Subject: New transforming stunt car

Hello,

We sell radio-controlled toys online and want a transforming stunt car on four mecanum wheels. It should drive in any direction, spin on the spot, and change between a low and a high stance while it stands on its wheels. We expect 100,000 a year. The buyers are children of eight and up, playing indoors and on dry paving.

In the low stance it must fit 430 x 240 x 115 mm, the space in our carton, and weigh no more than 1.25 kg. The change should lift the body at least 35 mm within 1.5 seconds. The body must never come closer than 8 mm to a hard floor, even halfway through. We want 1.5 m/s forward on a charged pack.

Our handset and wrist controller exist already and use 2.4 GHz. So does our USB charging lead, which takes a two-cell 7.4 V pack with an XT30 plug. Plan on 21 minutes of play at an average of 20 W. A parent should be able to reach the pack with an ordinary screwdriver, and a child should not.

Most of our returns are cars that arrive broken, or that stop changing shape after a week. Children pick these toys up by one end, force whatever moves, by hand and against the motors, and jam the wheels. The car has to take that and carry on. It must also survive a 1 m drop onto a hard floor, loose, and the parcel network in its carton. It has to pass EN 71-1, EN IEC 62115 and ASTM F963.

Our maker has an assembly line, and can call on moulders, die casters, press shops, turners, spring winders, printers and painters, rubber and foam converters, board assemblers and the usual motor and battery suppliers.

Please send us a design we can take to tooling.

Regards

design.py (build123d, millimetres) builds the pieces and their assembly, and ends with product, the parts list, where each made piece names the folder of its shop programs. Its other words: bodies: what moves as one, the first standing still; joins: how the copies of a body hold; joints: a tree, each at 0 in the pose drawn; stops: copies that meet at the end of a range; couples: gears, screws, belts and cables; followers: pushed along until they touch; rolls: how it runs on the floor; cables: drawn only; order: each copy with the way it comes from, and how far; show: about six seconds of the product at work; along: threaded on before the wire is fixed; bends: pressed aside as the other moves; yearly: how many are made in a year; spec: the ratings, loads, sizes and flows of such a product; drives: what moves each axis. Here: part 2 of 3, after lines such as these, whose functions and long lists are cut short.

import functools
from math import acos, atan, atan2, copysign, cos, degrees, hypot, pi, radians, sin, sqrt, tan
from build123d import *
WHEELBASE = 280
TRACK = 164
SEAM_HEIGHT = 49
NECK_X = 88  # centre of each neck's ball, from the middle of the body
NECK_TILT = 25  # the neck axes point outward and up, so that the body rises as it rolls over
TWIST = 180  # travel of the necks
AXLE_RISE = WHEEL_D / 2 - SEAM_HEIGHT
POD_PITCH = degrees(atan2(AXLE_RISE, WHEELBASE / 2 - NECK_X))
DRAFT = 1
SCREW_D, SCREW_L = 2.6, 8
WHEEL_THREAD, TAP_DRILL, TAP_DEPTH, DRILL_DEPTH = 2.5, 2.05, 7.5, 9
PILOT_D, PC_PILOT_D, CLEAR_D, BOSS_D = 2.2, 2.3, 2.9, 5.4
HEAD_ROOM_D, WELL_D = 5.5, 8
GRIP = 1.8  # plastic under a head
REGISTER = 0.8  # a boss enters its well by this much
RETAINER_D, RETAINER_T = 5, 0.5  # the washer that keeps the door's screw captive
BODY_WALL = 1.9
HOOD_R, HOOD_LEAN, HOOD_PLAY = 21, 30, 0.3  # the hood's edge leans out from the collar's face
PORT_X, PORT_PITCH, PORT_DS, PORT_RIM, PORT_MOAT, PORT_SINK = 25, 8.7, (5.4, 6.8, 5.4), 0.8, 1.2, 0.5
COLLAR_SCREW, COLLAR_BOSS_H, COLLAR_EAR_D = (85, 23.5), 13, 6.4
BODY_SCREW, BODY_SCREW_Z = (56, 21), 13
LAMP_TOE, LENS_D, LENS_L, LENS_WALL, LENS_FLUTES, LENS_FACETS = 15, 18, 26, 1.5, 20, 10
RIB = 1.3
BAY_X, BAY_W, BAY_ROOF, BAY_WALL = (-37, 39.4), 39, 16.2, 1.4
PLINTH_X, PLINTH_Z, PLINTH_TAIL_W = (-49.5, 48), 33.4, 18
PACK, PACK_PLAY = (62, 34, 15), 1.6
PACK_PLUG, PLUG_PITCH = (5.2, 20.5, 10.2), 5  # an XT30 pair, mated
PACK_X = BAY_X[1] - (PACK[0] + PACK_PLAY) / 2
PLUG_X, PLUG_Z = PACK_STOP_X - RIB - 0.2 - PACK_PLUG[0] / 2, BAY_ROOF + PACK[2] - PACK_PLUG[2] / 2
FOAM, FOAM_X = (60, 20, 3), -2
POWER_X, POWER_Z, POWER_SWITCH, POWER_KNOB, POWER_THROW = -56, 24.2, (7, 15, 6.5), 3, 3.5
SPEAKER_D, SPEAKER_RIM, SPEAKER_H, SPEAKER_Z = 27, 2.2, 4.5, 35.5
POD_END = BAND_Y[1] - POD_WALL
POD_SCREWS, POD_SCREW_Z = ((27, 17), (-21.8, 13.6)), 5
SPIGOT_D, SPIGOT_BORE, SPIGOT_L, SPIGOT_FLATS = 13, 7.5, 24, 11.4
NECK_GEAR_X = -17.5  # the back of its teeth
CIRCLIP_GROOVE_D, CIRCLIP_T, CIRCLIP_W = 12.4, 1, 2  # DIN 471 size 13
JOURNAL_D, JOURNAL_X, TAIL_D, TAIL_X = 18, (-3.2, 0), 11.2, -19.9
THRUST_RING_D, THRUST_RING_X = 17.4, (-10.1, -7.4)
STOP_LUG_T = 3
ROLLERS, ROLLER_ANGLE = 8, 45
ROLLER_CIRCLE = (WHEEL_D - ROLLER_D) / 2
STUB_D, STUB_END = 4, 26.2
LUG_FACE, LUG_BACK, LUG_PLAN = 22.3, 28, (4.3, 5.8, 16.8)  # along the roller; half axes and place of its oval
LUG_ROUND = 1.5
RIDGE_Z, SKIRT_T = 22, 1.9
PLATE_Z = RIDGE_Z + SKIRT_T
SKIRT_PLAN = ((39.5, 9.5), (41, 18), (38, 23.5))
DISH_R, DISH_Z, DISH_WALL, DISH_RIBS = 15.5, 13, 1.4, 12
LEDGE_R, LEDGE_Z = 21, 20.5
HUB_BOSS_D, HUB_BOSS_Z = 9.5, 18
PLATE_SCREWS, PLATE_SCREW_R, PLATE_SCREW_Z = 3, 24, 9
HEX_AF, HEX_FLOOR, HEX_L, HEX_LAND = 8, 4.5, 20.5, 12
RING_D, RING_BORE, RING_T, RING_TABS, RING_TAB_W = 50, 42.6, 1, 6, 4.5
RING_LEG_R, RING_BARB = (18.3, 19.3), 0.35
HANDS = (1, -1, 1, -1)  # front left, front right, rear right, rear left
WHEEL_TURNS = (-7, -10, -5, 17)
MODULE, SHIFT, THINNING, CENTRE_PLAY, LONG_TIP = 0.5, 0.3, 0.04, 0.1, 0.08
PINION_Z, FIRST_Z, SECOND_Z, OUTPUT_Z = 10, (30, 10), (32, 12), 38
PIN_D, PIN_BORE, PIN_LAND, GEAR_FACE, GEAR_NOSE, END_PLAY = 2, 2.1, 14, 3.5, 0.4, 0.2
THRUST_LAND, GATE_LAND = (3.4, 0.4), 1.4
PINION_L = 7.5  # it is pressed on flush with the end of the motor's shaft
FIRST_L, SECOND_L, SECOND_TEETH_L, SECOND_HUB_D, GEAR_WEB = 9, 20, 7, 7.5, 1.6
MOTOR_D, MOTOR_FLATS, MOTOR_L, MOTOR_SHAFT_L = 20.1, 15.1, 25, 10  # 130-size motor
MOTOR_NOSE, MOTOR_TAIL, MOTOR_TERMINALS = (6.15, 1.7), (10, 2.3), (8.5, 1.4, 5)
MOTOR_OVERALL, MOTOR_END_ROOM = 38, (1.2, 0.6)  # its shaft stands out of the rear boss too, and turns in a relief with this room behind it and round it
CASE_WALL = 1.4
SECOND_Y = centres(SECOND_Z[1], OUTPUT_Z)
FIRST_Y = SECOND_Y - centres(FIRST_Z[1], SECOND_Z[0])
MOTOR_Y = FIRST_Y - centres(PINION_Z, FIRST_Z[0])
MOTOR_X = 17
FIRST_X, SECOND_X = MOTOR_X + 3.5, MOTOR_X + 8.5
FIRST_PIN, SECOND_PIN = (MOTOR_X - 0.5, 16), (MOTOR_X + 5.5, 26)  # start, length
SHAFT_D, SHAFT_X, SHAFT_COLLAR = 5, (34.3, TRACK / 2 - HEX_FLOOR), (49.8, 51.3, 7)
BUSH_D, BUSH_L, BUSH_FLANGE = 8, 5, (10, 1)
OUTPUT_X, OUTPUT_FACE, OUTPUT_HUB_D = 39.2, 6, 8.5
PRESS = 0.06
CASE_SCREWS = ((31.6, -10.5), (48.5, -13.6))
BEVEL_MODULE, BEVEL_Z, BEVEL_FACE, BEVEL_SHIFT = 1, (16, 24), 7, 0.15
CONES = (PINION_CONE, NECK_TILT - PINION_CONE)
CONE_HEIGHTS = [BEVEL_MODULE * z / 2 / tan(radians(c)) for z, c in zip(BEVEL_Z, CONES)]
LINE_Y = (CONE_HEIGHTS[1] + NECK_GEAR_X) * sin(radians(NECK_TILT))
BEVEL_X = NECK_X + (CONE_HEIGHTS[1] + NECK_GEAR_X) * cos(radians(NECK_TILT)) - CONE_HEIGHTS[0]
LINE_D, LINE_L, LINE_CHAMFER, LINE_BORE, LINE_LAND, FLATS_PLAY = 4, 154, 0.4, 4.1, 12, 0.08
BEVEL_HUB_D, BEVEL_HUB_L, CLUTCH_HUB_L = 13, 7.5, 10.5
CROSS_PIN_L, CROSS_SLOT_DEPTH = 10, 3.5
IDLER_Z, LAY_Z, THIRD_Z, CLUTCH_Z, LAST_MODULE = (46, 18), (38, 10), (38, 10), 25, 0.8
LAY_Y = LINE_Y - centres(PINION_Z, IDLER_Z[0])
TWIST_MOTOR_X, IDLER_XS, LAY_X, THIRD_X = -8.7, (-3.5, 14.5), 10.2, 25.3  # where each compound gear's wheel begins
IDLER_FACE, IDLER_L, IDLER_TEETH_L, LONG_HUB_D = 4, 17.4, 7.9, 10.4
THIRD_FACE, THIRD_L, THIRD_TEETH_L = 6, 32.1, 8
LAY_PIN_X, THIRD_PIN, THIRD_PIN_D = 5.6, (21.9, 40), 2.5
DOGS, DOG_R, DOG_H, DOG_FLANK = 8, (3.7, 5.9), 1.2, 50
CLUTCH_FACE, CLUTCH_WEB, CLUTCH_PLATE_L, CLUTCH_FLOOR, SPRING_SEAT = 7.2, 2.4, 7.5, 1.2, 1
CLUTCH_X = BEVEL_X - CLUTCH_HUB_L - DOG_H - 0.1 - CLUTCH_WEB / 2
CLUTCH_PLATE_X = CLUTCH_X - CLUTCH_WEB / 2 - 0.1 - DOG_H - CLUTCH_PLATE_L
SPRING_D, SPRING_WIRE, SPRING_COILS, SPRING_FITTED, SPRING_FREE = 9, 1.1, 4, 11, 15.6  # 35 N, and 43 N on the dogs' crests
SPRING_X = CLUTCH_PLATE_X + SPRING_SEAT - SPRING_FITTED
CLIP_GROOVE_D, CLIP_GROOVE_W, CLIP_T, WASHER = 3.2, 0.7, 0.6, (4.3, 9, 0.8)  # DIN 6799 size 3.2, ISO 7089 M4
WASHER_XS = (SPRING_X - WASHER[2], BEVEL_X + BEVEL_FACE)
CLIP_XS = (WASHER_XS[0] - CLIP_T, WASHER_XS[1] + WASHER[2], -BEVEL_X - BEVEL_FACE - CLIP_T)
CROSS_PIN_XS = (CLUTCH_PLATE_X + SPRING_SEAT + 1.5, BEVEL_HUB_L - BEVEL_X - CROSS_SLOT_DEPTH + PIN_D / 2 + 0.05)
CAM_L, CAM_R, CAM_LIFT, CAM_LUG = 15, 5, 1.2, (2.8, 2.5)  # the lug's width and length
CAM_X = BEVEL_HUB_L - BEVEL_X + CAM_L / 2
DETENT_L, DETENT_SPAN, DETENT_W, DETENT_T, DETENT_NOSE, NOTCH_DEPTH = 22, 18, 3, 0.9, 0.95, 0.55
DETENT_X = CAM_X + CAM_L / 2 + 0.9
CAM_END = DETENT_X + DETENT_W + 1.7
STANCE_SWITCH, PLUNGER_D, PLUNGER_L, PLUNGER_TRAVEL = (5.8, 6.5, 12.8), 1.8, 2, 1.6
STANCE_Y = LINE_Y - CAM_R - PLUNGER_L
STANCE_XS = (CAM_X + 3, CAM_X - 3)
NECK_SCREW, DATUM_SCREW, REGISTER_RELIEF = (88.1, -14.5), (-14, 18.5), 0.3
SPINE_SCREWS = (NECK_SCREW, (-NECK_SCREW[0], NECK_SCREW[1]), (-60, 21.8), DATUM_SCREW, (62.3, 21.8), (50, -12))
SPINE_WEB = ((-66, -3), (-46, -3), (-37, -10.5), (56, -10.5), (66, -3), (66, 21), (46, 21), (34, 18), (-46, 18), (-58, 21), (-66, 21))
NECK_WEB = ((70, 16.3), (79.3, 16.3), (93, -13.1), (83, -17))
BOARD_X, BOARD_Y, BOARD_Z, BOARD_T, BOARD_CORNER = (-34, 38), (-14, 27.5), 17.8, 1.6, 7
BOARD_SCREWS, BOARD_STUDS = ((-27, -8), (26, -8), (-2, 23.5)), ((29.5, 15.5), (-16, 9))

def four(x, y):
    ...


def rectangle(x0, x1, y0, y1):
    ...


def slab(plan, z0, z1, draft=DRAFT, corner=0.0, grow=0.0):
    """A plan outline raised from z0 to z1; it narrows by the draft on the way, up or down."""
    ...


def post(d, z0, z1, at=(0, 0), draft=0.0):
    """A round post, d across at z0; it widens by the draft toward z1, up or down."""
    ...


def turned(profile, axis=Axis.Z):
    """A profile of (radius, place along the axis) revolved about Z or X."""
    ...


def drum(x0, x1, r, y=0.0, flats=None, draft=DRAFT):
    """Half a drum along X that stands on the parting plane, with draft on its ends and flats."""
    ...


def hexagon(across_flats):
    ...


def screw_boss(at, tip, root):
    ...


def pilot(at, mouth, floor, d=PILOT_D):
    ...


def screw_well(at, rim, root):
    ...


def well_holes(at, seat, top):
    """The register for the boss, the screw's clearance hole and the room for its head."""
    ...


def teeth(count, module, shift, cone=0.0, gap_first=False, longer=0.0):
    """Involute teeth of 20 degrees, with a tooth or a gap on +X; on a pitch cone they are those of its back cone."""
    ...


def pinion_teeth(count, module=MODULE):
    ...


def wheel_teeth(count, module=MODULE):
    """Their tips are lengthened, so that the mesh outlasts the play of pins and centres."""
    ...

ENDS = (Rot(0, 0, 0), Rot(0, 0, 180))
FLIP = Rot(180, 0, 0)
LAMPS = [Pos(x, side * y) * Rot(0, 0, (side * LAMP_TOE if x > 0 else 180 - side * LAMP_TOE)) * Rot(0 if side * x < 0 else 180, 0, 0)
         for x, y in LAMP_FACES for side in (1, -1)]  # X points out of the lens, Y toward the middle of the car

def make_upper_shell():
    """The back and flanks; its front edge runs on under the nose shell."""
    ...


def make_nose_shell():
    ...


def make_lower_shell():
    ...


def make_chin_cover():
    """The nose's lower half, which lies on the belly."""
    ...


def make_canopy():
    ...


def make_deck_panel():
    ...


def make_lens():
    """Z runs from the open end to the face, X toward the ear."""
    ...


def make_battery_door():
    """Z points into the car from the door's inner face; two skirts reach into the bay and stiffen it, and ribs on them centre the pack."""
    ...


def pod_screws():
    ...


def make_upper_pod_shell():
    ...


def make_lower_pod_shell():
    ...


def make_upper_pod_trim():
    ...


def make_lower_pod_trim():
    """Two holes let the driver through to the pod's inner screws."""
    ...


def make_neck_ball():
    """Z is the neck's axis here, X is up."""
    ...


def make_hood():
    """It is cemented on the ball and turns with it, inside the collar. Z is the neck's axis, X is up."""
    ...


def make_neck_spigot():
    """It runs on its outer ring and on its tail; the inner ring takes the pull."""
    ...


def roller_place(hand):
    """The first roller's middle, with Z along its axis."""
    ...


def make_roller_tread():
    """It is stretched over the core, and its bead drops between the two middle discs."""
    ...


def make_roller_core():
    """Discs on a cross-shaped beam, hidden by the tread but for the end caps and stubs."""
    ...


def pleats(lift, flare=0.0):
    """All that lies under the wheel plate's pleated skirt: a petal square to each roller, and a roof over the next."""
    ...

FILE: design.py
@functools.cache
def skirt():
    """The pleated skirt with its lugs, each with a pocket for a roller's stub that opens toward the other plate."""
    slant, roller = sin(radians(ROLLER_ANGLE)), roller_place(1)
    with BuildPart() as lug:
        with BuildSketch(Plane.XY.offset(8)), Locations((ROLLER_CIRCLE, LUG_PLAN[2])):
            Ellipse(LUG_PLAN[0] + 0.2, LUG_PLAN[1] + 0.2)
        with BuildSketch(Plane.XY.offset(PLATE_Z - 0.3)), Locations((ROLLER_CIRCLE, LUG_PLAN[2])):
            Ellipse(LUG_PLAN[0] - 0.3, LUG_PLAN[1] - 0.3)
        loft()
        split(bisect_by=Plane(roller * Pos(0, 0, LUG_BACK)), keep=Keep.BOTTOM)
        fillet(lug.faces().filter_by(GeomType.PLANE).sort_by(Axis.Z)[1:].edges(), LUG_ROUND)
    r, end = STUB_D / 2 + 0.15, STUB_END + 0.25
    with BuildPart() as pocket:
        with BuildSketch(Plane(roller * Pos(0, 0, LUG_FACE - 1))):
            with BuildLine():
                ThreePointArc((r, 0), (0, -r), (-r, 0))
                Polyline((-r, 0), (-r - 0.2, 8), (r + 0.2, 8), (r, 0))
            make_face()
        extrude(amount=end - LUG_FACE + 1)
        split(bisect_by=Plane((0, (end + r) * slant, (end - r) * slant), z_dir=(0, 1, tan(radians(DRAFT)))), keep=Keep.BOTTOM)
    outline = [tuple(Vector(x, y).rotate(Axis.Z, 360 / ROLLERS * k))[:2] for k in range(ROLLERS) for x, y in SKIRT_PLAN]
    with BuildPart() as part:
        add(pleats(SKIRT_T) & slab(outline, 0, PLATE_Z + 1, 0))
        add(post(RING_D + 3, RIDGE_Z - 2, PLATE_Z + 0.01))
        with PolarLocations(0, ROLLERS):
            add(lug.part)
        add(pleats(0), mode=Mode.SUBTRACT)
        with PolarLocations(0, ROLLERS):
            add(pocket.part, mode=Mode.SUBTRACT)
    return part.part


def plate_screws():
    return [(PLATE_SCREW_R * cos(2 * pi * k / PLATE_SCREWS), PLATE_SCREW_R * sin(2 * pi * k / PLATE_SCREWS)) for k in range(PLATE_SCREWS)]


def handed(shape, hand):
    return shape if hand > 0 else shape.mirror(Plane.XZ)


def outer_plate(hand):
    floor, tube = DISH_Z - DISH_WALL, -HEX_FLOOR + GRIP + 0.3
    with BuildPart() as part:
        add(handed(skirt(), hand))
        add([post(2 * (LEDGE_R + DISH_WALL), PLATE_Z - 1, LEDGE_Z - DISH_WALL, draft=-2), post(2 * (DISH_R + DISH_WALL), LEDGE_Z - 1, floor, draft=-8)])
        add([screw_boss(at, PLATE_SCREW_Z, RIDGE_Z + 1) for at in plate_screws()])
        add([post(2 * LEDGE_R, PLATE_Z + 1, LEDGE_Z, draft=-2), post(2 * DISH_R + 0.5, LEDGE_Z + 1, DISH_Z, draft=-8)], mode=Mode.SUBTRACT)
        add([post(HUB_BOSS_D, HUB_BOSS_Z, DISH_Z - 0.5, draft=3), post(WELL_D, tube, floor + 0.5, draft=0.6)])
        with BuildPart(mode=Mode.PRIVATE) as rib:
            with BuildSketch(Plane.XZ):
                Polygon((4, DISH_Z - 0.5), (DISH_R - 0.5, DISH_Z - 0.5), (DISH_R, DISH_Z + 3), (4, DISH_Z + 2), align=None)
            extrude(amount=0.5, both=True)
        with PolarLocations(0, DISH_RIBS, 180 / DISH_RIBS):
            add(rib.part)
        with PolarLocations(0, RING_TABS):
            add(slab(rectangle(RING_LEG_R[0] - 0.1, RING_LEG_R[1] + 0.7, -RING_TAB_W / 2 - 0.15, RING_TAB_W / 2 + 0.15), LEDGE_Z - 2, LEDGE_Z + 1, 0), mode=Mode.SUBTRACT)
        add([post(HEAD_ROOM_D - 0.2, tube - 1, HUB_BOSS_Z + 1, draft=0.6), *[pilot(at, PLATE_SCREW_Z, RIDGE_Z, PC_PILOT_D) for at in plate_screws()]], mode=Mode.SUBTRACT)
    return part.part


def inner_plate(hand):
    with BuildPart() as part:
        add(handed(skirt(), hand))
        add(post(HEX_AF + 4, HEX_FLOOR - GRIP - REGISTER - 0.3, RIDGE_Z + 1, draft=0.6))
        add([screw_well(at, -PLATE_SCREW_Z - REGISTER, RIDGE_Z + 1) for at in plate_screws()])
        with PolarLocations(0, PLATE_SCREWS):
            add(slab(rectangle(HEX_AF / 2 + 1.5, PLATE_SCREW_R - WELL_D / 2 + 0.4, -0.7, 0.7), RIDGE_Z + 1, RIDGE_Z - 7, 0.6))
        add(slab(hexagon(HEX_AF + 0.1), HEX_FLOOR, PLATE_Z + 1, -0.6), mode=Mode.SUBTRACT)
        add([post(CLEAR_D, 0, 10), post(WELL_D + 0.2, HEX_FLOOR - GRIP, 0)], mode=Mode.SUBTRACT)
        for at in plate_screws():
            add(well_holes(at, -PLATE_SCREW_Z, PLATE_Z + 1), mode=Mode.SUBTRACT)
    return part.part


def make_outer_plate_a():
    return outer_plate(1)


def make_outer_plate_b():
    return outer_plate(-1)


def make_inner_plate_a():
    return inner_plate(1)


def make_inner_plate_b():
    return inner_plate(-1)


RING_CATCH = LEDGE_Z - DISH_WALL - 0.1 - PLATE_Z - 0.01


def make_hub_ring():
    """It lies on the outer plate at z = 0; each tab runs on as a leg that snaps under the dish's ledge."""
    inner, outer = RING_LEG_R
    with BuildPart() as leg:
        with BuildSketch(Plane.XZ):
            Polygon((RING_BORE / 2 + 1, 0), (RING_BORE / 2 + 1, RING_T), (inner + 0.2, RING_T), (inner, RING_CATCH), (inner - RING_BARB - 0.1, RING_CATCH),
                    (inner - RING_BARB - 0.1, RING_CATCH - 0.4), (inner + 0.2, RING_CATCH - 1.5), (outer, RING_CATCH - 1.5), (outer + 0.25, 0), align=None)
        extrude(amount=RING_TAB_W / 2, both=True)
        add(slab(rectangle(10, 30, -RING_TAB_W / 2, RING_TAB_W / 2), RING_T, RING_CATCH - 3, 0.8), mode=Mode.INTERSECT)
    with BuildPart() as part:
        add(turned([(RING_BORE / 2, 0), (RING_D / 2, 0), (RING_D / 2 - 0.05, RING_T), (RING_BORE / 2 + 0.1, RING_T)]))
        with PolarLocations(0, RING_TABS):
            add(leg.part)
    return part.part


# ================================================================ gears and shafts, with Z as their axis
def pin_bore(z0, z1, d=PIN_BORE, land=PIN_LAND):
    """A bore for a pin or shaft; in a long hub it widens beyond its land."""
    r, middle, half = d / 2, (z0 + z1) / 2, min(z1 - z0 - 1, land) / 2
    mouth = r + max(0.08, (z1 - middle - half) * tan(radians(0.6)))
    return turned([(0, z0), (mouth, z0), (r, middle - half), (r, middle + half), (mouth, z1), (0, z1)])


def make_motor_pinion():
    with BuildPart() as part:
        extrude(pinion_teeth(PINION_Z), PINION_L, dir=(0, 0, 1))
        Hole((PIN_D - PRESS) / 2)
        add(post(PIN_D + 0.4, 0, 0.4, draft=-40), mode=Mode.SUBTRACT)
    return part.part


def compound_wheel(count, face, hub=2.5):
    """The large wheel of a compound gear, from z = 0, thinned to a web on its back."""
    with BuildPart() as part:
        extrude(wheel_teeth(count), face, dir=(0, 0, 1))
        root = MODULE * (count / 2 - 1.25 - SHIFT)
        add(turned([(hub, 0), (root - 1.3, 0), (root - 1.4, face - GEAR_WEB), (hub + 0.1, face - GEAR_WEB)]), mode=Mode.SUBTRACT)
    return part.part


def short_gear(counts):
    with BuildPart() as part:
        add([compound_wheel(counts[0], GEAR_FACE), post(THRUST_LAND[0], -GEAR_NOSE, FIRST_L)])
        extrude(Pos(0, 0, GEAR_FACE) * pinion_teeth(counts[1]), FIRST_L - THRUST_LAND[1] - GEAR_FACE, dir=(0, 0, 1))
        add(pin_bore(-GEAR_NOSE, FIRST_L), mode=Mode.SUBTRACT)
    return part.part


def long_gear(counts, face, length, teeth_l, hub_d, bore, land=PIN_LAND, module=MODULE):
    """A compound gear with a plain hub between its wheel and its pinion."""
    nose = THRUST_LAND[0] + bore - PIN_BORE
    with BuildPart() as part:
        add([compound_wheel(counts[0], face, nose / 2 + GATE_LAND), post(nose, -GEAR_NOSE, length), post(hub_d, length - teeth_l, face, draft=DRAFT)])
        extrude(Pos(0, 0, length - teeth_l) * pinion_teeth(counts[1], module), teeth_l - THRUST_LAND[1], dir=(0, 0, 1))
        add(pin_bore(-GEAR_NOSE, length, bore, land), mode=Mode.SUBTRACT)
    return part.part


def make_first_gear():
    return short_gear(FIRST_Z)


def make_lay_gear():
    return short_gear(LAY_Z)


def make_second_gear():
    return long_gear(SECOND_Z, GEAR_FACE, SECOND_L, SECOND_TEETH_L, SECOND_HUB_D, PIN_BORE)


def make_idler_gear():
    return long_gear(IDLER_Z, IDLER_FACE, IDLER_L, IDLER_TEETH_L, LONG_HUB_D, LINE_BORE, LINE_LAND)


def make_third_gear():
    return long_gear(THIRD_Z, THIRD_FACE, THIRD_L, THIRD_TEETH_L, LONG_HUB_D, THIRD_PIN_D + 0.1, module=LAST_MODULE)


def make_output_gear():
    length, root = SHAFT_COLLAR[0] - OUTPUT_X, MODULE * (OUTPUT_Z / 2 - 1.25 - SHIFT)
    with BuildPart() as part:
        extrude(Pos(0, 0, 0.3) * wheel_teeth(OUTPUT_Z), OUTPUT_FACE, dir=(0, 0, 1))
        add(post(2 * root - 3.2, 2.5, 8, draft=DRAFT), mode=Mode.SUBTRACT)
        add(post(OUTPUT_HUB_D, 0, length, draft=-0.6))
        Hole((SHAFT_D - PRESS) / 2)
        add(post(SHAFT_D + 0.6, length, length - 0.5, draft=-40), mode=Mode.SUBTRACT)
    return part.part


def shaft_profile():
    r, (z0, z1), (c0, c1, collar) = SHAFT_D / 2, SHAFT_X, SHAFT_COLLAR
    return [(0, z0), (r - 0.3, z0), (r, z0 + 0.3), (r, c0), (collar / 2 - 0.2, c0), (collar / 2, c0 + 0.2), (collar / 2, c1 - 0.2), (collar / 2 - 0.2, c1), (r, c1), (r, z1 - 0.3), (r - 0.3, z1), (0, z1)]


def make_wheel_shaft():
    """Z is the place along the axle; it is knurled under the gear and the driver, and tapped for the wheel's screw."""
    end, drill = SHAFT_X[1], TAP_DRILL / 2
    with BuildPart() as part:
        add(turned(shaft_profile()))
        add(turned([(0, end), (WHEEL_THREAD / 2, end), (WHEEL_THREAD / 2, end - TAP_DEPTH), (drill, end - TAP_DEPTH), (drill, end - DRILL_DEPTH), (0, end - DRILL_DEPTH - 0.6 * drill)]), mode=Mode.SUBTRACT)
    return part.part


def make_bush():
    r = SHAFT_D / 2 + 0.05
    return turned([(r + 0.3, 0), (BUSH_FLANGE[0] / 2, 0), (BUSH_FLANGE[0] / 2, BUSH_FLANGE[1]), (BUSH_D / 2, BUSH_FLANGE[1]), (BUSH_D / 2, BUSH_L - 1.2),
                   (BUSH_D / 2 - 0.3, BUSH_L), (r, BUSH_L), (r, 0.3)])


DRIVER_X = TRACK / 2 - HEX_FLOOR - HEX_L


def make_hex_driver():
    """It is pressed on flush with the shaft's end."""
    with BuildPart() as part:
        add(slab(hexagon(HEX_AF), HEX_L, 0, -0.6))
        add(turned([(0, 0), (6, 0), (6, HEX_L - 2), (HEX_AF / 2 - 0.3, HEX_L), (0, HEX_L)]), mode=Mode.INTERSECT)
        add([pin_bore(0, HEX_L, SHAFT_D - PRESS, HEX_LAND), post(SHAFT_D + 0.6, 0, 1, draft=-20)], mode=Mode.SUBTRACT)
    return part.part


def bevel(index):
    """Teeth of the bevel pinion (0) or the neck gear (1), large end at z = 0, tapering to the apex on +Z."""
    large = teeth(BEVEL_Z[index], BEVEL_MODULE, BEVEL_SHIFT * (1 - 2 * index), CONES[index], gap_first=index)
    small = Pos(0, 0, BEVEL_FACE) * large.scale(1 - BEVEL_FACE / CONE_HEIGHTS[index], about=(0, 0, 0))
    return Solid.make_loft([large.outer_wire(), small.outer_wire()], ruled=True)


def cross_slot(mouth, floor):
    """A slot along Y for a cross pin, closed at both ends so that the pin is shut in."""
    return slab(rectangle(-PIN_D / 2 - 0.01, PIN_D / 2 + 0.01, -CROSS_PIN_L / 2 - 0.1, CROSS_PIN_L / 2 + 0.1), floor, mouth, -0.6)


def cam_lug(z0, z1, play=0.0):
    return slab(rectangle(0, CAM_R - 0.5 + play, -CAM_LUG[0] / 2 - play, CAM_LUG[0] / 2 + play), z0, z1, 0)


def make_bevel_pinion():
    """Its hub is the twist shaft's rear journal; it has a slot for the cross pin, and one notch that times the cam."""
    with BuildPart() as part:
        add([bevel(0), post(BEVEL_HUB_D, 0, -BEVEL_HUB_L, draft=-0.5)])
        add([pin_bore(-BEVEL_HUB_L, BEVEL_FACE, LINE_BORE), cross_slot(-BEVEL_HUB_L, CROSS_SLOT_DEPTH - BEVEL_HUB_L)], mode=Mode.SUBTRACT)
        add(cam_lug(-BEVEL_HUB_L, CAM_LUG[1] + 0.3 - BEVEL_HUB_L, 0.08), mode=Mode.SUBTRACT)
    return part.part


def make_clutch_pinion():
    """Its hub is the twist shaft's front journal. It has two teeth to a dog, so it is in time on any dog."""
    with BuildPart() as part:
        add([bevel(0), post(BEVEL_HUB_D, 0, -CLUTCH_HUB_L, draft=-0.5)])
        add(dogs(-CLUTCH_HUB_L, -1, 180 / DOGS))
        add(pin_bore(-CLUTCH_HUB_L, BEVEL_FACE, LINE_BORE), mode=Mode.SUBTRACT)
    return part.part


def make_neck_gear():
    with BuildPart() as part:
        add(bevel(1))
        with BuildSketch():
            Circle((SPIGOT_D + FLATS_PLAY) / 2)
            Rectangle(SPIGOT_D + 1, SPIGOT_FLATS + FLATS_PLAY, mode=Mode.INTERSECT)
        extrude(amount=BEVEL_FACE, mode=Mode.SUBTRACT)
    return part.part


def dogs(z, way, start):
    """Ramped face teeth that ride over each other when the clutch slips."""
    half, spread = pi / DOGS / 2, DOG_H / 2 / tan(radians(DOG_FLANK)) - 0.03
    plan = [(r * cos(half), side * r * sin(half)) for r, side in zip((*DOG_R, *DOG_R[::-1]), (-1, -1, 1, 1))]
    return [Rot(0, 0, start + 360 / DOGS * k) * slab(plan, z, z + way * DOG_H, 90 - DOG_FLANK, grow=spread) for k in range(DOGS)]


def make_clutch_gear():
    """Both faces are alike: a recess that takes a hub, with dogs on its floor."""
    with BuildPart() as part:
        extrude(Pos(0, 0, -CLUTCH_FACE / 2) * wheel_teeth(CLUTCH_Z, LAST_MODULE), CLUTCH_FACE, dir=(0, 0, 1))
        for way in (1, -1):
            add(post(BEVEL_HUB_D + 0.3, way * CLUTCH_WEB / 2, way * CLUTCH_FACE, draft=DRAFT), mode=Mode.SUBTRACT)
            add(dogs(way * CLUTCH_WEB / 2, way, 0))
        Hole(LINE_BORE / 2)
    return part.part


def make_clutch_plate():
    """The spring sits in its back; either of its two slots slides on the cross pin, deep enough for both sets of dogs to lift at once."""
    with BuildPart() as part:
        add(post(BEVEL_HUB_D, CLUTCH_PLATE_L, 0, draft=-0.5))
        add(dogs(CLUTCH_PLATE_L, 1, 180 / DOGS))
        add([post(SPRING_D + 0.3, SPRING_SEAT, 0, draft=5), post(LINE_BORE, 0, CLUTCH_PLATE_L)], mode=Mode.SUBTRACT)
        with PolarLocations(0, 2, angular_range=180):
            add(cross_slot(0, CLUTCH_PLATE_L - CLUTCH_FLOOR), mode=Mode.SUBTRACT)
    return part.part


def make_clutch_spring():
    return turned(rectangle(SPRING_D / 2 - SPRING_WIRE, SPRING_D / 2, 0, SPRING_FITTED))


def make_stance_cam():
    """One lobe meets its switch in the flat stance, the other after the half turn; opposite each is a notch for the detent.
    Its lug goes into the rear pinion one way only, and the timing nick in its rim faces out of the open case."""
    end = CAM_END - CAM_X
    with BuildPart() as part:
        add([*[post(2 * CAM_R, 0, z, draft=-0.6) for z in (end, -CAM_L / 2)], Rot(0, 0, 180) * cam_lug(-CAM_L / 2, -CAM_L / 2 - CAM_LUG[1])])
        for way, turn in ((1, 0), (-1, TWIST * BEVEL_Z[1] / BEVEL_Z[0])):
            add(Rot(0, 0, turn) * post(7, 0, way * (CAM_L / 2 - 1), (CAM_R + CAM_LIFT - 3.5, 0), -0.6))
            add(Rot(0, 0, turn) * post(2.6, CAM_L / 2 + 0.4, end + 1, (NOTCH_DEPTH - CAM_R - 1.3, 0)), mode=Mode.SUBTRACT)
        add(slab(rectangle(-0.5, 0.5, CAM_R - 1, CAM_R + 1), end - 1, end + 1, 0), mode=Mode.SUBTRACT)
        add(pin_bore(-CAM_L / 2 - CAM_LUG[1], end, LINE_BORE, LINE_LAND), mode=Mode.SUBTRACT)
    return part.part


def make_detent():
    """A leaf that lies across over the cam, on both ends; its nose is drawn 0.4 into the notch that it presses on."""
    with BuildPart() as part:
        with BuildSketch():
            with Locations((DETENT_NOSE - CAM_R - 1.1, 0)):
                Circle(1.1)
            split(bisect_by=Plane.YZ.offset(-CAM_R - DETENT_T / 2))
            with Locations((-CAM_R - DETENT_T / 2, 0)):
                Rectangle(DETENT_T, DETENT_L)
        extrude(amount=DETENT_W)
    return part.part


def make_twist_shaft():
    """Bright bar with three grooves for E-clips and two cross holes; Z is the place along the car."""
    end, r, c = LINE_L / 2, LINE_D / 2, LINE_CHAMFER
    with BuildPart() as part:
        add(turned([(0, -end), (r - c, -end), (r, c - end), (r, end - c), (r - c, end), (0, end)]))
        add([turned(rectangle(CLIP_GROOVE_D / 2, LINE_D, z + (CLIP_T - CLIP_GROOVE_W) / 2, z + (CLIP_T + CLIP_GROOVE_W) / 2)) for z in CLIP_XS], mode=Mode.SUBTRACT)
        with Locations(*[Pos(0, r, z) * Rot(-90, 0, 0) for z in CROSS_PIN_XS]):
            Hole(PIN_D / 2)
    return part.part


# ================================================================ gear cases
# A pocket is (x0, x1, radius, y, over flats); a case is its pockets, each in a wall, on a web.
def motor_pockets(x, y):
    return [(x - MOTOR_L - 0.35, x + 0.15, MOTOR_D / 2 + 0.2, y, MOTOR_FLATS + 0.55), (x - MOTOR_L - MOTOR_TAIL[1] - 0.4, x - MOTOR_L, MOTOR_TAIL[0] / 2 + 0.05, y, None),
            (x, x + 2, MOTOR_NOSE[0] / 2 + 0.03, y, None), (x + MOTOR_NOSE[1] + 0.1, x + MOTOR_SHAFT_L + 0.6, 3.8, y, None),
            (x + MOTOR_SHAFT_L - MOTOR_OVERALL - MOTOR_END_ROOM[0], x - MOTOR_L, PIN_D / 2 + MOTOR_END_ROOM[1], y, None)]


def motor_bulkhead(x, y):
    """The wall in front of a motor runs on into the first gear's drum."""
    return drum(x - 1, x + CASE_WALL + 0.8, MOTOR_D / 2 + 0.2 + CASE_WALL, y, MOTOR_FLATS + 0.55 + 2 * CASE_WALL)


def pin_pocket(start, length, y, d=PIN_D):
    return start - 0.15, start + length + 0.15, d / 2 + 0.02, y, None


def gear_pocket(x0, x1, count, y, module=MODULE):
    return x0 - END_PLAY, x1 + END_PLAY + 0.1, module * (count / 2 + 1) + 0.45, y, None


def long_gear_pockets(x, y, count, face, length, hub_d):
    return [gear_pocket(x - GEAR_NOSE, x + face + 0.3, count, y), (x, x + length + END_PLAY, hub_d / 2 + 1.1, y, None)]


def terminal_window(x, y, side):
    """Where a motor's terminals stand out of its case."""
    x0 = x - MOTOR_L - 0.3
    return slab(rectangle(x0, x0 + MOTOR_TERMINALS[2] + 0.8, y + side * 6, y + side * 13), 0, MOTOR_TERMINALS[0] / 2 + 0.3, 3)


def drums(pockets, wall=0.0):
    return [drum(x0 - wall, x1 + wall, r + wall, y, flats and flats + 2 * wall) for x0, x1, r, y, flats in pockets]


INNER_BUSH_X, OUTER_BUSH_X = OUTPUT_X - END_PLAY, SHAFT_COLLAR[1] + END_PLAY
NOSE_X = OUTER_BUSH_X + BUSH_L - 0.2
DRIVE_POCKETS = [*motor_pockets(MOTOR_X, MOTOR_Y), pin_pocket(*FIRST_PIN, FIRST_Y), pin_pocket(*SECOND_PIN, SECOND_Y),
                 gear_pocket(FIRST_X - GEAR_NOSE, FIRST_X + FIRST_L, FIRST_Z[0], FIRST_Y), *long_gear_pockets(SECOND_X, SECOND_Y, SECOND_Z[0], GEAR_FACE, SECOND_L, SECOND_HUB_D),
                 (INNER_BUSH_X - BUSH_L - 0.1, INNER_BUSH_X, BUSH_D / 2 + 0.02, 0, None), gear_pocket(INNER_BUSH_X - BUSH_FLANGE[1] + 0.15, OUTPUT_X + OUTPUT_FACE + 0.6, OUTPUT_Z, 0),
                 (OUTPUT_X, OUTER_BUSH_X + BUSH_FLANGE[1] + 0.05, BUSH_FLANGE[0] / 2 + 0.2, 0, None), (OUTER_BUSH_X, NOSE_X - CASE_WALL, BUSH_D / 2 + 0.02, 0, None)]

DRIVE_WEB = ((-10, -15), (18, -15), (34, -14), (48, -17), (POD_END - 0.15, -15), (POD_END - 0.15, 12), (46, 17), (26, 17), (18, 12), (10, 12), (10, 0), (-10, 0))


def drive_openings():
    return [end * shape for end in ENDS for shape in (terminal_window(MOTOR_X, MOTOR_Y, -1), drum(OUTER_BUSH_X + 0.5, NOSE_X + 1, BUSH_D / 2 + 0.02))]


def drive_case(adds, cuts):
    """One half of the case for both motors and gear trains of an axle."""
    with BuildPart() as part:
        add([end * shape for end in ENDS for shape in (*drums(DRIVE_POCKETS, CASE_WALL), motor_bulkhead(MOTOR_X, MOTOR_Y), slab(DRIVE_WEB, 0, CASE_WALL, 0), *adds)])
        add([*[end * shape for end in ENDS for shape in (*drums(DRIVE_POCKETS), *cuts)], *drive_openings()], mode=Mode.SUBTRACT)
        add(slab(rectangle(MOTOR_X - MOTOR_L, MOTOR_L - MOTOR_X, -1, 1), 0, 6.5), mode=Mode.SUBTRACT)
    return part.part


def case_boss(at, relief=0.0):
    """Its register may be relieved along X to an oval, which locates the halves across only."""
    oval = Pos(*at) * Ellipse(BOSS_D / 2 - relief, BOSS_D / 2).face()
    return [Solid.extrude(oval, (0, 0, -REGISTER)) if relief else post(BOSS_D, 0, -REGISTER, at), post(BOSS_D + 0.2, 0, SCREW_L - 1, at, -DRAFT)]


def make_upper_drive_case():
    return drive_case([post(WELL_D - 0.4, 0, REGISTER + GRIP, at) for at in CASE_SCREWS],
                      [hole for at in CASE_SCREWS for hole in well_holes(at, REGISTER, 15)])


def make_lower_drive_case():
    return drive_case([shape for at in CASE_SCREWS for shape in case_boss(at)], [pilot(at, -REGISTER, SCREW_L) for at in CASE_SCREWS]).mirror(Plane.XY)


NECK_SEATS = [Pos(NECK_X, 0) * Rot(0, 0, NECK_TILT), Pos(-NECK_X, 0) * Rot(0, 0, 180 - NECK_TILT)]
PINION_ROOM, PINION_PLAY, HUB_SEAT_R, BEARING_R, TAIL_SEAT_R = 9.6, 0.7, BEVEL_HUB_D / 2 + 0.06, JOURNAL_D / 2 + 0.08, TAIL_D / 2 + 0.08
MIDDLE_SEAT_X = IDLER_XS[0] - GEAR_NOSE - 5
END_POCKETS = [(BEVEL_X - PINION_PLAY, BEVEL_X + BEVEL_FACE + PINION_PLAY, PINION_ROOM, LINE_Y, None), (BEVEL_X - BEVEL_HUB_L - 1.5, BEVEL_X, HUB_SEAT_R, LINE_Y, None)]
# The shaft is located at the rear only, between its own end and the cam's; the teeth of both pinions run clear of the case.
TWIST_POCKETS = [*END_POCKETS, *[(-x1, -x0, *rest) for x0, x1, *rest in END_POCKETS],
                 (-LINE_L / 2 - 0.2, -BEVEL_X, 3.9, LINE_Y, None), (BEVEL_X, CLIP_XS[1] + CLIP_T + PINION_PLAY, WASHER[1] / 2 + 0.4, LINE_Y, None), (BEVEL_X, LINE_L / 2 + PINION_PLAY, LINE_D / 2 + 0.6, LINE_Y, None),
                 (CAM_X - CAM_L / 2 - 0.3, CAM_END + 0.25, CAM_R + CAM_LIFT + 0.45, LINE_Y, None), (CAM_END, MIDDLE_SEAT_X, LINE_D / 2 + 0.6, LINE_Y, None), (MIDDLE_SEAT_X - 1, IDLER_XS[0], LINE_D / 2 + 0.1, LINE_Y, None),
                 *[pocket for x in IDLER_XS for pocket in long_gear_pockets(x, LINE_Y, IDLER_Z[0], IDLER_FACE + 0.4, IDLER_L + 0.3, LONG_HUB_D - 0.8)],
                 (IDLER_XS[1] + IDLER_L, CLUTCH_PLATE_X, SPRING_D / 2 + 0.6, LINE_Y, None), (CLUTCH_PLATE_X - 2 * DOG_H - 0.4, CLUTCH_X, BEVEL_HUB_D / 2 + 0.5, LINE_Y, None),
                 gear_pocket(CLUTCH_X - CLUTCH_FACE / 2 - DOG_H - 0.2, CLUTCH_X + CLUTCH_FACE / 2 + 0.5, CLUTCH_Z, LINE_Y, LAST_MODULE),
                 *motor_pockets(TWIST_MOTOR_X, LAY_Y), pin_pocket(LAY_PIN_X, FIRST_PIN[1] + 0.1, LAY_Y), pin_pocket(*THIRD_PIN, LAY_Y, THIRD_PIN_D),
                 *long_gear_pockets(LAY_X, LAY_Y, LAY_Z[0], GEAR_FACE, FIRST_L, MODULE * LAY_Z[1] + 0.4), *long_gear_pockets(THIRD_X, LAY_Y, THIRD_Z[0], THIRD_FACE, THIRD_L + 0.1, LONG_HUB_D - 0.8)]


def half_of(solid):
    return solid & slab(rectangle(-40, 40, -40, 40), 0, 40, 0)


def neck_barrel(grow=0.0):
    """The outside of the twist case round a neck's tail, gear and rings."""
    tail, ring = TAIL_SEAT_R + CASE_WALL + 0.2, BEARING_R + CASE_WALL + 0.2
    profile = [(0, -SPIGOT_L - 0.2), (tail, -SPIGOT_L), (tail, TAIL_X - 1.9), (10.6, NECK_GEAR_X - 2.9), (14.7, NECK_GEAR_X - 1.6), (14.7, NECK_GEAR_X + 0.7), (12.7, THRUST_RING_X[0] + 1.2), (ring, THRUST_RING_X[0] + 1.7)]
    return turned([*[(r + grow, x - grow) for r, x in profile[1:]], (ring + grow, -1), (0, -1), (0, profile[0][1] - grow)], Axis.X)


def neck_housing():
    """It ends in a disc that closes the body behind the ball."""
    return half_of(neck_barrel()) + drum(-2, -0.1, HOOD_R - BODY_WALL - 0.25)


def neck_room(stop):
    """The seats of the tail and the outer ring, and the gear's room. The lug sweeps one half; in the other a rib between the rings holds the neck in and stops the lug."""
    waist, (a0, a1), (b0, b1) = SPIGOT_D / 2 + 0.3, THRUST_RING_X, JOURNAL_X
    rib = [(BEARING_R, a1 - 0.1), (waist, a1 + 0.1), (waist, b0 - 0.1), (BEARING_R, b0 + 0.1)] if stop else []
    tail = [(0, -SPIGOT_L - 4.3), (TAIL_SEAT_R, -SPIGOT_L - 4), (TAIL_SEAT_R, TAIL_X - 0.5), (7, TAIL_X - 0.3)]
    gear = [(9.9, NECK_GEAR_X - 1.6), (13.3, NECK_GEAR_X - 0.5), (13.3, NECK_GEAR_X + 0.5), (11.3, a0 + 0.1), (BEARING_R, a0 + 0.3)]
    return half_of(turned([*tail, *gear, *rib, (BEARING_R, b1 + 1), (0, b1 + 1.3)], Axis.X))


def switch_box(wall):
    x, y, z = STANCE_SWITCH
    return slab(rectangle(STANCE_XS[1] - x / 2 - 0.15 - wall, STANCE_XS[0] + x / 2 + 0.15 + wall, STANCE_Y - y - 0.1 - wall, STANCE_Y + 0.1 + wall), 0, z / 2 + 0.1 + wall, 0.6)


def detent_box():
    return slab(rectangle(DETENT_X - 1.5, DETENT_X + DETENT_W + 1.5, LINE_Y + 2, LINE_Y + CAM_R + DETENT_T + 2.5), 0, DETENT_L / 2 + CASE_WALL, 0.55)


def twist_reliefs():
    """The detent's seat and its room to bend, and the way for the switches' plungers."""
    x0, x1, leaf = DETENT_X - 0.2, DETENT_X + DETENT_W + 0.2, LINE_Y + CAM_R + DETENT_T
    return [slab(rectangle(x0, x1, leaf - DETENT_T - 0.25, leaf + 0.13), 0, DETENT_L / 2 + 0.1, 0.55), slab(rectangle(x0, x1, leaf - DETENT_T - 0.25, leaf + 1.3), 0, DETENT_SPAN / 2, 0.55),
            slab(rectangle(STANCE_XS[1] - 3, STANCE_XS[0] + 3, STANCE_Y - 1, LINE_Y), 0, 2.6, DRAFT)]


def twist_openings():
    bottom = STANCE_Y - STANCE_SWITCH[1]
    return [terminal_window(TWIST_MOTOR_X, LAY_Y, -1), *[slab(rectangle(x - 1.2, x + 1.2, bottom - 4, bottom + 1), 0, 5.8, 3) for x in STANCE_XS]]


def twist_case(stop, adds, cuts):
    """One half of the spine that carries the twist motor, its gearing and both necks."""
    webs = [slab(plan, 0, CASE_WALL, 0) for plan in (SPINE_WEB, NECK_WEB, [(-x, y) for x, y in NECK_WEB])]
    with BuildPart() as part:
        add([*drums(TWIST_POCKETS, CASE_WALL), motor_bulkhead(TWIST_MOTOR_X, LAY_Y), *[seat * neck_housing() for seat in NECK_SEATS], switch_box(CASE_WALL), detent_box(), *webs, *adds])
        add([*drums(TWIST_POCKETS), *[seat * neck_room(stop) for seat in NECK_SEATS], switch_box(0), *twist_openings(), *cuts], mode=Mode.SUBTRACT)
        add(twist_reliefs(), mode=Mode.SUBTRACT)
        if stop:
            add([seat * slab(rectangle(THRUST_RING_X[1] - 0.3, JOURNAL_X[0] + 0.3, -BEARING_R, BEARING_R), 0, STOP_LUG_T / 2 + 0.05, 0) for seat in NECK_SEATS], mode=Mode.SUBTRACT)
    return part.part


def make_right_twist_case():
    """The half that is filled first; the necks are laid in against its stops."""
    ears = [post(WELL_D - 0.4, 0, CASE_WALL, at) for at in (*SPINE_SCREWS, *BOARD_SCREWS)]
    posts = [*[post(BOSS_D, BOARD_Z, 1, at, 0.6) for at in BOARD_SCREWS], *[post(3, BOARD_Z, 1, at, DRAFT) for at in BOARD_STUDS]]
    pilots = [*[pilot(at, -REGISTER, SCREW_L) for at in SPINE_SCREWS], *[pilot(at, BOARD_Z, BOARD_Z + BOARD_T - SCREW_L - 0.7) for at in BOARD_SCREWS]]
    bosses = [shape for at in SPINE_SCREWS for shape in case_boss(at, 0 if at == DATUM_SCREW else REGISTER_RELIEF)]
    return twist_case(True, [*ears, *posts, *bosses], pilots)


def make_left_twist_case():
    return twist_case(False, [post(WELL_D - 0.4, 0, REGISTER + GRIP, at) for at in SPINE_SCREWS], [hole for at in SPINE_SCREWS for hole in well_holes(at, REGISTER, 15)]).mirror(Plane.XY)


BOARD_PLAN = [(BOARD_X[0], BOARD_Y[0]), (BOARD_X[1], BOARD_Y[0]), (BOARD_X[1], BOARD_Y[1]), (BOARD_X[0] + BOARD_CORNER, BOARD_Y[1]), (BOARD_X[0], BOARD_Y[1] - BOARD_CORNER)]


def make_main_board():
    with BuildPart() as part:
        add(slab(BOARD_PLAN, 0, BOARD_T, 0))
        with Locations(*BOARD_SCREWS):
            Hole(CLEAR_D / 2)
    return part.part


# ================================================================ bought parts
def make_screw():
    r = SCREW_D / 2
    return turned([(0, -SCREW_L), (0.25, -SCREW_L), (r, 2.1 - SCREW_L), (r, 0), (2.45, 0), (2.45, 1.25), (1.65, 2.15), (1.2, 2.15), (0, 0.9)])


def make_wheel_screw():
    r = WHEEL_THREAD / 2
    return turned([(0, -SCREW_L), (r - 0.3, -SCREW_L), (r, 0.3 - SCREW_L), (r, 0), (2.5, 0), (2.5, 1.2), (1.7, 2.1), (1.2, 2.1), (0, 0.9)])


def dowel(length, d=PIN_D):
    r = d / 2
    return turned([(0, 0), (r - 0.2, 0), (r, 0.2), (r, length - 0.2), (r - 0.2, length), (0, length)])


def make_clip():
    with BuildPart() as part:
        with BuildSketch():
            Circle(3.5)
            Circle(CLIP_GROOVE_D / 2, mode=Mode.SUBTRACT)
            Polygon((0, -1.35), (1, -1.35), (4, -1.7), (4, 1.7), (1, 1.35), (0, 1.35), align=None, mode=Mode.SUBTRACT)
        extrude(amount=CLIP_T)
    return part.part


def make_circlip():
    r = CIRCLIP_GROOVE_D / 2
    with BuildPart() as part:
        with BuildSketch():
            with Locations((-0.4, 0)):
                Circle(r + CIRCLIP_W - 0.4)
            with Locations((r + 1, 2.2), (r + 1, -2.2)):
                Circle(1.8)
                Circle(0.85, mode=Mode.SUBTRACT)
            Circle(r, mode=Mode.SUBTRACT)
            Rectangle(2 * r, 1.2, align=(Align.MIN, Align.CENTER), mode=Mode.SUBTRACT)
        extrude(amount=CIRCLIP_T)
    return part.part


def make_washer():
    return turned(rectangle(WASHER[0] / 2, WASHER[1] / 2, 0, WASHER[2]))


def make_retainer():
    return turned(rectangle(SCREW_D / 2, RETAINER_D / 2, 0, RETAINER_T))


def make_motor():
    """Z runs out along the shaft from the can's front face; the terminals are on the flat toward +X."""
    with BuildPart() as part:
        with BuildSketch():
            Circle(MOTOR_D / 2)
            Rectangle(MOTOR_FLATS, MOTOR_D, mode=Mode.INTERSECT)
        extrude(amount=-MOTOR_L)
        add([post(MOTOR_NOSE[0], 0, MOTOR_NOSE[1]), post(MOTOR_TAIL[0], -MOTOR_L, -MOTOR_L - MOTOR_TAIL[1])])
        wide, proud, long = MOTOR_TERMINALS
        add(slab(rectangle(0, MOTOR_FLATS / 2 + proud, -wide / 2, wide / 2), -MOTOR_L, long - MOTOR_L, 0))
        add(post(PIN_D + 0.06, MOTOR_SHAFT_L - MOTOR_OVERALL, 5), mode=Mode.SUBTRACT)
    return part.part


def make_motor_shaft():
    return post(PIN_D, MOTOR_SHAFT_L - MOTOR_OVERALL, MOTOR_SHAFT_L)


def make_led():
    with BuildPart() as part:
        add([post(5.8, 0, 1), post(5, 1, 6.1), slab(rectangle(-1.5, 1.5, -0.25, 0.25), -4, 0, 0)])
        with Locations((0, 0, 6.1)):
            Sphere(2.5, arc_size1=0, align=(Align.CENTER, Align.CENTER, Align.MIN))
    return part.part


def make_speaker():
    r = SPEAKER_D / 2
    return turned([(0, -0.8), (r - 1.5, -0.4), (r - 1.5, 0), (r, 0), (r, -SPEAKER_RIM), (7, -SPEAKER_RIM), (7, -SPEAKER_H), (0, -SPEAKER_H)])


def make_battery():
    with BuildPart() as part:
        Box(*PACK, align=(Align.CENTER, Align.CENTER, Align.MIN))
        fillet(part.edges(), 2)
    return part.part


def make_battery_plug():
    with BuildPart() as part:
        Box(*PACK_PLUG)
        chamfer(part.edges().filter_by(Axis.Y).group_by(Axis.Z)[0], 1.2)
    return part.part


def make_battery_pad():
    with BuildPart() as part:
        Box(*FOAM, align=(Align.CENTER, Align.CENTER, Align.MIN))
    return part.part


def make_power_switch():
    """Its face lies at z = 0 with the knob on +Z."""
    x, y, z = POWER_SWITCH
    half, slot = POWER_KNOB / 2 + 0.05, (POWER_KNOB + POWER_THROW) / 2
    with BuildPart() as part:
        add(slab(rectangle(-x / 2, x / 2, -y / 2, y / 2), 0, -z, 0))
        add([slab(rectangle(-half, half, -slot, slot), 0, -1, 0), slab(rectangle(-half - 1, half + 1, -slot - 1, slot + 1), -0.5, -2.6, 0)], mode=Mode.SUBTRACT)
        with GridLocations(1, 4.7, 1, 3):
            add(slab(rectangle(-0.8, 0.8, -0.3, 0.3), -z, -z - 2.5, 0))
    return part.part


def make_power_knob():
    half = POWER_KNOB / 2
    with BuildPart() as part:
        add([slab(rectangle(-half, half, -half, half), -1, 4.5, 0), slab(rectangle(-half - 1, half + 1, -half - 1, half + 1), -0.55, -2.55, 0)])
    return part.part


def make_stance_switch():
    """Its plunger points to -Y from the face at y = 0."""
    x, y, z = STANCE_SWITCH
    with BuildPart() as part:
        add(slab(rectangle(-x / 2, x / 2, 0, y), -z / 2, z / 2, 0))
        add(Rot(-90, 0, 0) * turned([(0, 0), (PLUNGER_D / 2 + 0.03, 0), (PLUNGER_D / 2 + 0.03, 1), (1.55, 1), (1.55, 2 + PLUNGER_TRAVEL), (0, 2 + PLUNGER_TRAVEL)]), mode=Mode.SUBTRACT)
        with Locations(*[(0, y + 1.5, k * 5) for k in (-1, 0, 1)]):
            Box(0.9, 3, 0.4)
    return part.part


def make_stance_plunger():
    r = PLUNGER_D / 2
    return turned([(0, -PLUNGER_L), (r - 0.6, -PLUNGER_L), (r - 0.2, 0.25 - PLUNGER_L), (r, 0.8 - PLUNGER_L), (r, 1), (1.5, 1), (1.5, 2), (0, 2)])


# ================================================================ places
CAR = Pos(0, 0, SEAM_HEIGHT) * Rot(0, 0, -90)
ALONG_X = Location(Plane.YZ)  # turns a piece's axis Z onto X, and its X onto Y
SPINE = CAR * Rot(90, 0, 0)
NECKS = [CAR * end * Rot(90, 0, 0) * NECK_SEATS[0] for end in ENDS]
PODS = [CAR * end * Pos(WHEELBASE / 2, 0, AXLE_RISE) * Rot(0, -POD_PITCH, 0) for end in ENDS]
DRIVES = [pod * Rot(0, 0, turn) for pod in PODS for turn in (90, -90)]
WHEELS = [drive * Pos(TRACK / 2, 0, 0) * Location(Plane((0, 0, 0), (0, 0, 1), (1, 0, 0))) * Rot(0, 0, turn) for drive, turn in zip(DRIVES, WHEEL_TURNS)]
ROLLER_PLACES = [wheel * Rot(0, 0, 360 / ROLLERS * k) * roller_place(hand) for wheel, hand in zip(WHEELS, HANDS) for k in range(ROLLERS)]
BELLY = CAR * FLIP
BOARD = SPINE * Pos(0, 0, BOARD_Z)
LENSES = [CAR * lamp * Pos(-LENS_L, 0, 0) * ALONG_X for lamp in LAMPS]
LEDS = [lens * Pos(0, 0, -RIB - 1.2) * Rot(0, 0, 90) for lens in LENSES]
POWER = BELLY * Pos(POWER_X, 0, POWER_Z)


def axial(frame, x, y=0.0):
    return frame * Pos(x, y, 0) * ALONG_X


MOTORS = [place * Rot(0, 0, 180) for place in (*[axial(drive, MOTOR_X, MOTOR_Y) for drive in DRIVES], axial(SPINE, TWIST_MOTOR_X, LAY_Y))]
FIRST_GEARS = [axial(drive, FIRST_X, FIRST_Y) for drive in DRIVES]
SECOND_GEARS = [axial(drive, SECOND_X, SECOND_Y) for drive in DRIVES]
IDLERS = [axial(SPINE, x, LINE_Y) for x in IDLER_XS]
LAY_GEAR, THIRD_GEAR = axial(SPINE, LAY_X, LAY_Y), axial(SPINE, THIRD_X, LAY_Y)
BEVEL_PINIONS = [axial(CAR * end * Rot(90, 0, 0), BEVEL_X, LINE_Y) for end in ENDS]
STANCE_PLACES = [SPINE * Pos(x, STANCE_Y, 0) * FLIP for x in STANCE_XS]

PLATE_SCREW_PLACES = [wheel * FLIP * Pos(x, y, GRIP - PLATE_SCREW_Z) for wheel in WHEELS for x, y in plate_screws()]
WHEEL_SCREW_PLACES = [wheel * Pos(0, 0, GRIP - HEX_FLOOR) for wheel in WHEELS]
CASE_SCREW_PLACES = [drive * Pos(*at, REGISTER + GRIP) for drive in DRIVES for at in CASE_SCREWS]
POD_SCREW_PLACES = [pod * FLIP * Pos(*at, GRIP - POD_SCREW_Z) for pod in PODS for at in pod_screws()]
SPINE_SCREW_PLACES = [SPINE * Pos(*at, -REGISTER - GRIP) * FLIP for at in SPINE_SCREWS]
BOARD_SCREW_PLACES = [BOARD * Pos(*at, BOARD_T) for at in BOARD_SCREWS]
BODY_SCREW_PLACES = [*[BELLY * Pos(*at, GRIP) for at in four(*COLLAR_SCREW)], *[BELLY * Pos(*at, GRIP - BODY_SCREW_Z) for at in four(*BODY_SCREW)]]

if __name__ == "__main__":
    screw, lens, led, ring, tread, core = make_screw(), make_lens(), make_led(), make_hub_ring(), make_roller_tread(), make_roller_core()
    upper_trim, lower_trim = make_upper_pod_trim(), make_lower_pod_trim()
    upper_pod, lower_pod, upper_case, lower_case = make_upper_pod_shell(), make_lower_pod_shell(), make_upper_drive_case(), make_lower_drive_case()
    outer_a, outer_b, inner_a, inner_b = make_outer_plate_a(), make_outer_plate_b(), make_inner_plate_a(), make_inner_plate_b()
    motor, motor_shaft, pinion, first, second, output = make_motor(), make_motor_shaft(), make_motor_pinion(), make_first_gear(), make_second_gear(), make_output_gear()
    shaft, bush, driver, first_pin, second_pin = make_wheel_shaft(), make_bush(), make_hex_driver(), dowel(FIRST_PIN[1]), dowel(SECOND_PIN[1])
    ball, hood, spigot, neck_gear, clip = make_neck_ball(), make_hood(), make_neck_spigot(), make_neck_gear(), make_clip()
    idler, washer, cross_pin, wheel_screw = make_idler_gear(), make_washer(), dowel(CROSS_PIN_L), make_wheel_screw()
    stance_switch, plunger, circlip = make_stance_switch(), make_stance_plunger(), make_circlip()
    assembly = Compound(children=[
        BELLY * make_lower_shell(),  # Lower shell-1
        CAR * make_upper_shell(),  # Upper shell-1
        CAR * make_nose_shell(),  # Nose shell-1
        BELLY * make_chin_cover(),  # Chin cover-1
        CAR * make_canopy(),  # Canopy-1
        CAR * make_deck_panel(),  # Deck panel-1
        CAR * Pos(0, 0, -PLINTH_Z) * make_battery_door(),  # Battery door-1
        *[place * lens for place in LENSES],  # Lens
        *[place * led for place in LEDS],  # LED
        CAR * Pos(PORT_X, 0, SPEAKER_Z) * make_speaker(),  # Speaker-1
        BELLY * Pos(PACK_X, 0, BAY_ROOF) * make_battery(),  # Battery-1
        CAR * Pos(PLUG_X, 0, -PLUG_Z) * make_battery_plug(),  # Battery plug-1
        CAR * Pos(FOAM_X, 0, -PLINTH_Z) * make_battery_pad(),  # Battery pad-1
        POWER * make_power_switch(),  # Power switch-1
        POWER * Pos(0, POWER_THROW / 2, 0) * make_power_knob(),  # Power knob-1
        SPINE * make_right_twist_case(),  # Right twist case-1
        SPINE * make_left_twist_case(),  # Left twist case-1
        BOARD * make_main_board(),  # Main board-1
        *[place * stance_switch for place in STANCE_PLACES],  # Stance switch
        *[place * Pos(0, lift, 0) * Rot(-90, 0, 0) * plunger for place, lift in zip(STANCE_PLACES, (CAM_LIFT, 0))],  # Stance plunger
        axial(SPINE, 0, LINE_Y) * make_twist_shaft(),  # Twist shaft-1
        axial(SPINE, CAM_X, LINE_Y) * Rot(0, 0, 180) * make_stance_cam(),  # Stance cam-1
        axial(SPINE, DETENT_X, LINE_Y) * Rot(0, 0, 180) * make_detent(),  # Detent-1
        *[axial(SPINE, x, LINE_Y) * Rot(0, 0, 90) * clip for x in CLIP_XS],  # Clip
        *[axial(SPINE, x, LINE_Y) * washer for x in WASHER_XS],  # Spring washer
        *[SPINE * Pos(x, LINE_Y, -CROSS_PIN_L / 2) * cross_pin for x in CROSS_PIN_XS],  # Cross pin
        axial(SPINE, SPRING_X, LINE_Y) * make_clutch_spring(),  # Clutch spring-1
        axial(SPINE, CLUTCH_PLATE_X, LINE_Y) * make_clutch_plate(),  # Clutch plate-1
        axial(SPINE, CLUTCH_X, LINE_Y) * Rot(0, 0, 180) * make_clutch_gear(),  # Clutch gear-1
        BEVEL_PINIONS[0] * make_clutch_pinion(),  # Clutch pinion-1
        BEVEL_PINIONS[1] * make_bevel_pinion(),  # Bevel pinion-1
        *[place * idler for place in IDLERS],  # Idler gear
        LAY_GEAR * make_lay_gear(),  # Lay gear-1
        THIRD_GEAR * make_third_gear(),  # Third gear-1
        axial(SPINE, LAY_PIN_X, LAY_Y) * first_pin,  # Lay gear pin-1
        axial(SPINE, THIRD_PIN[0], LAY_Y) * dowel(THIRD_PIN[1], THIRD_PIN_D),  # Third gear pin-1
        *[neck * spigot for neck in NECKS],  # Neck spigot
        *[axial(neck, 0) * ball for neck in NECKS],  # Neck ball
        axial(NECKS[0], 0) * hood,  # Front hood-1
        axial(NECKS[1], 0) * hood,  # Rear hood-1
        *[axial(neck, NECK_GEAR_X) * neck_gear for neck in NECKS],  # Neck gear
        *[axial(neck, NECK_GEAR_X - CIRCLIP_T - 0.05) * circlip for neck in NECKS],  # Neck circlip
        *[pod * upper_pod for pod in PODS],  # Upper pod shell
        *[pod * FLIP * lower_pod for pod in PODS],  # Lower pod shell
        *[pod * upper_trim for pod in PODS],  # Upper pod trim
        *[pod * FLIP * lower_trim for pod in PODS],  # Lower pod trim
        *[drive * upper_case for drive in DRIVES[::2]],  # Upper drive case
        *[drive * lower_case for drive in DRIVES[::2]],  # Lower drive case
        *[place * motor for place in MOTORS],  # Motor
        *[place * motor_shaft for place in MOTORS],  # Motor shaft
        *[place * Pos(0, 0, MOTOR_SHAFT_L - PINION_L) * pinion for place in MOTORS],  # Motor pinion
        *[place * first for place in FIRST_GEARS],  # First gear
        *[place * second for place in SECOND_GEARS],  # Second gear
        *[axial(drive, FIRST_PIN[0], FIRST_Y) * first_pin for drive in DRIVES],  # First gear pin
        *[axial(drive, SECOND_PIN[0], SECOND_Y) * second_pin for drive in DRIVES],  # Second gear pin
        *[axial(drive, OUTPUT_X) * output for drive in DRIVES],  # Output gear
        *[axial(drive, 0) * shaft for drive in DRIVES],  # Wheel shaft
        *[place * bush for drive in DRIVES for place in (axial(drive, INNER_BUSH_X) * FLIP, axial(drive, OUTER_BUSH_X))],  # Bush
        *[wheel * Pos(0, 0, DRIVER_X - TRACK / 2) * driver for wheel in WHEELS],  # Hex driver
        *[wheel * outer_a for wheel in WHEELS[::2]],  # Outer plate A
        *[wheel * outer_b for wheel in WHEELS[1::2]],  # Outer plate B
        *[wheel * FLIP * inner_a for wheel in WHEELS[::2]],  # Inner plate A
        *[wheel * FLIP * inner_b for wheel in WHEELS[1::2]],  # Inner plate B
        *[wheel * Pos(0, 0, PLATE_Z + 0.01) * ring for wheel in WHEELS],  # Hub ring
        *[place * core for place in ROLLER_PLACES],  # Roller core
        *[place * tread for place in ROLLER_PLACES],  # Roller tread
        *[place * screw for place in PLATE_SCREW_PLACES],  # Plate screw
        *[place * wheel_screw for place in WHEEL_SCREW_PLACES],  # Wheel screw
        *[place * screw for place in CASE_SCREW_PLACES],  # Case screw
        *[place * screw for place in POD_SCREW_PLACES],  # Pod screw
        *[place * screw for place in SPINE_SCREW_PLACES],  # Spine screw
        *[place * screw for place in BOARD_SCREW_PLACES],  # Board screw
        *[place * screw for place in BODY_SCREW_PLACES],  # Body screw
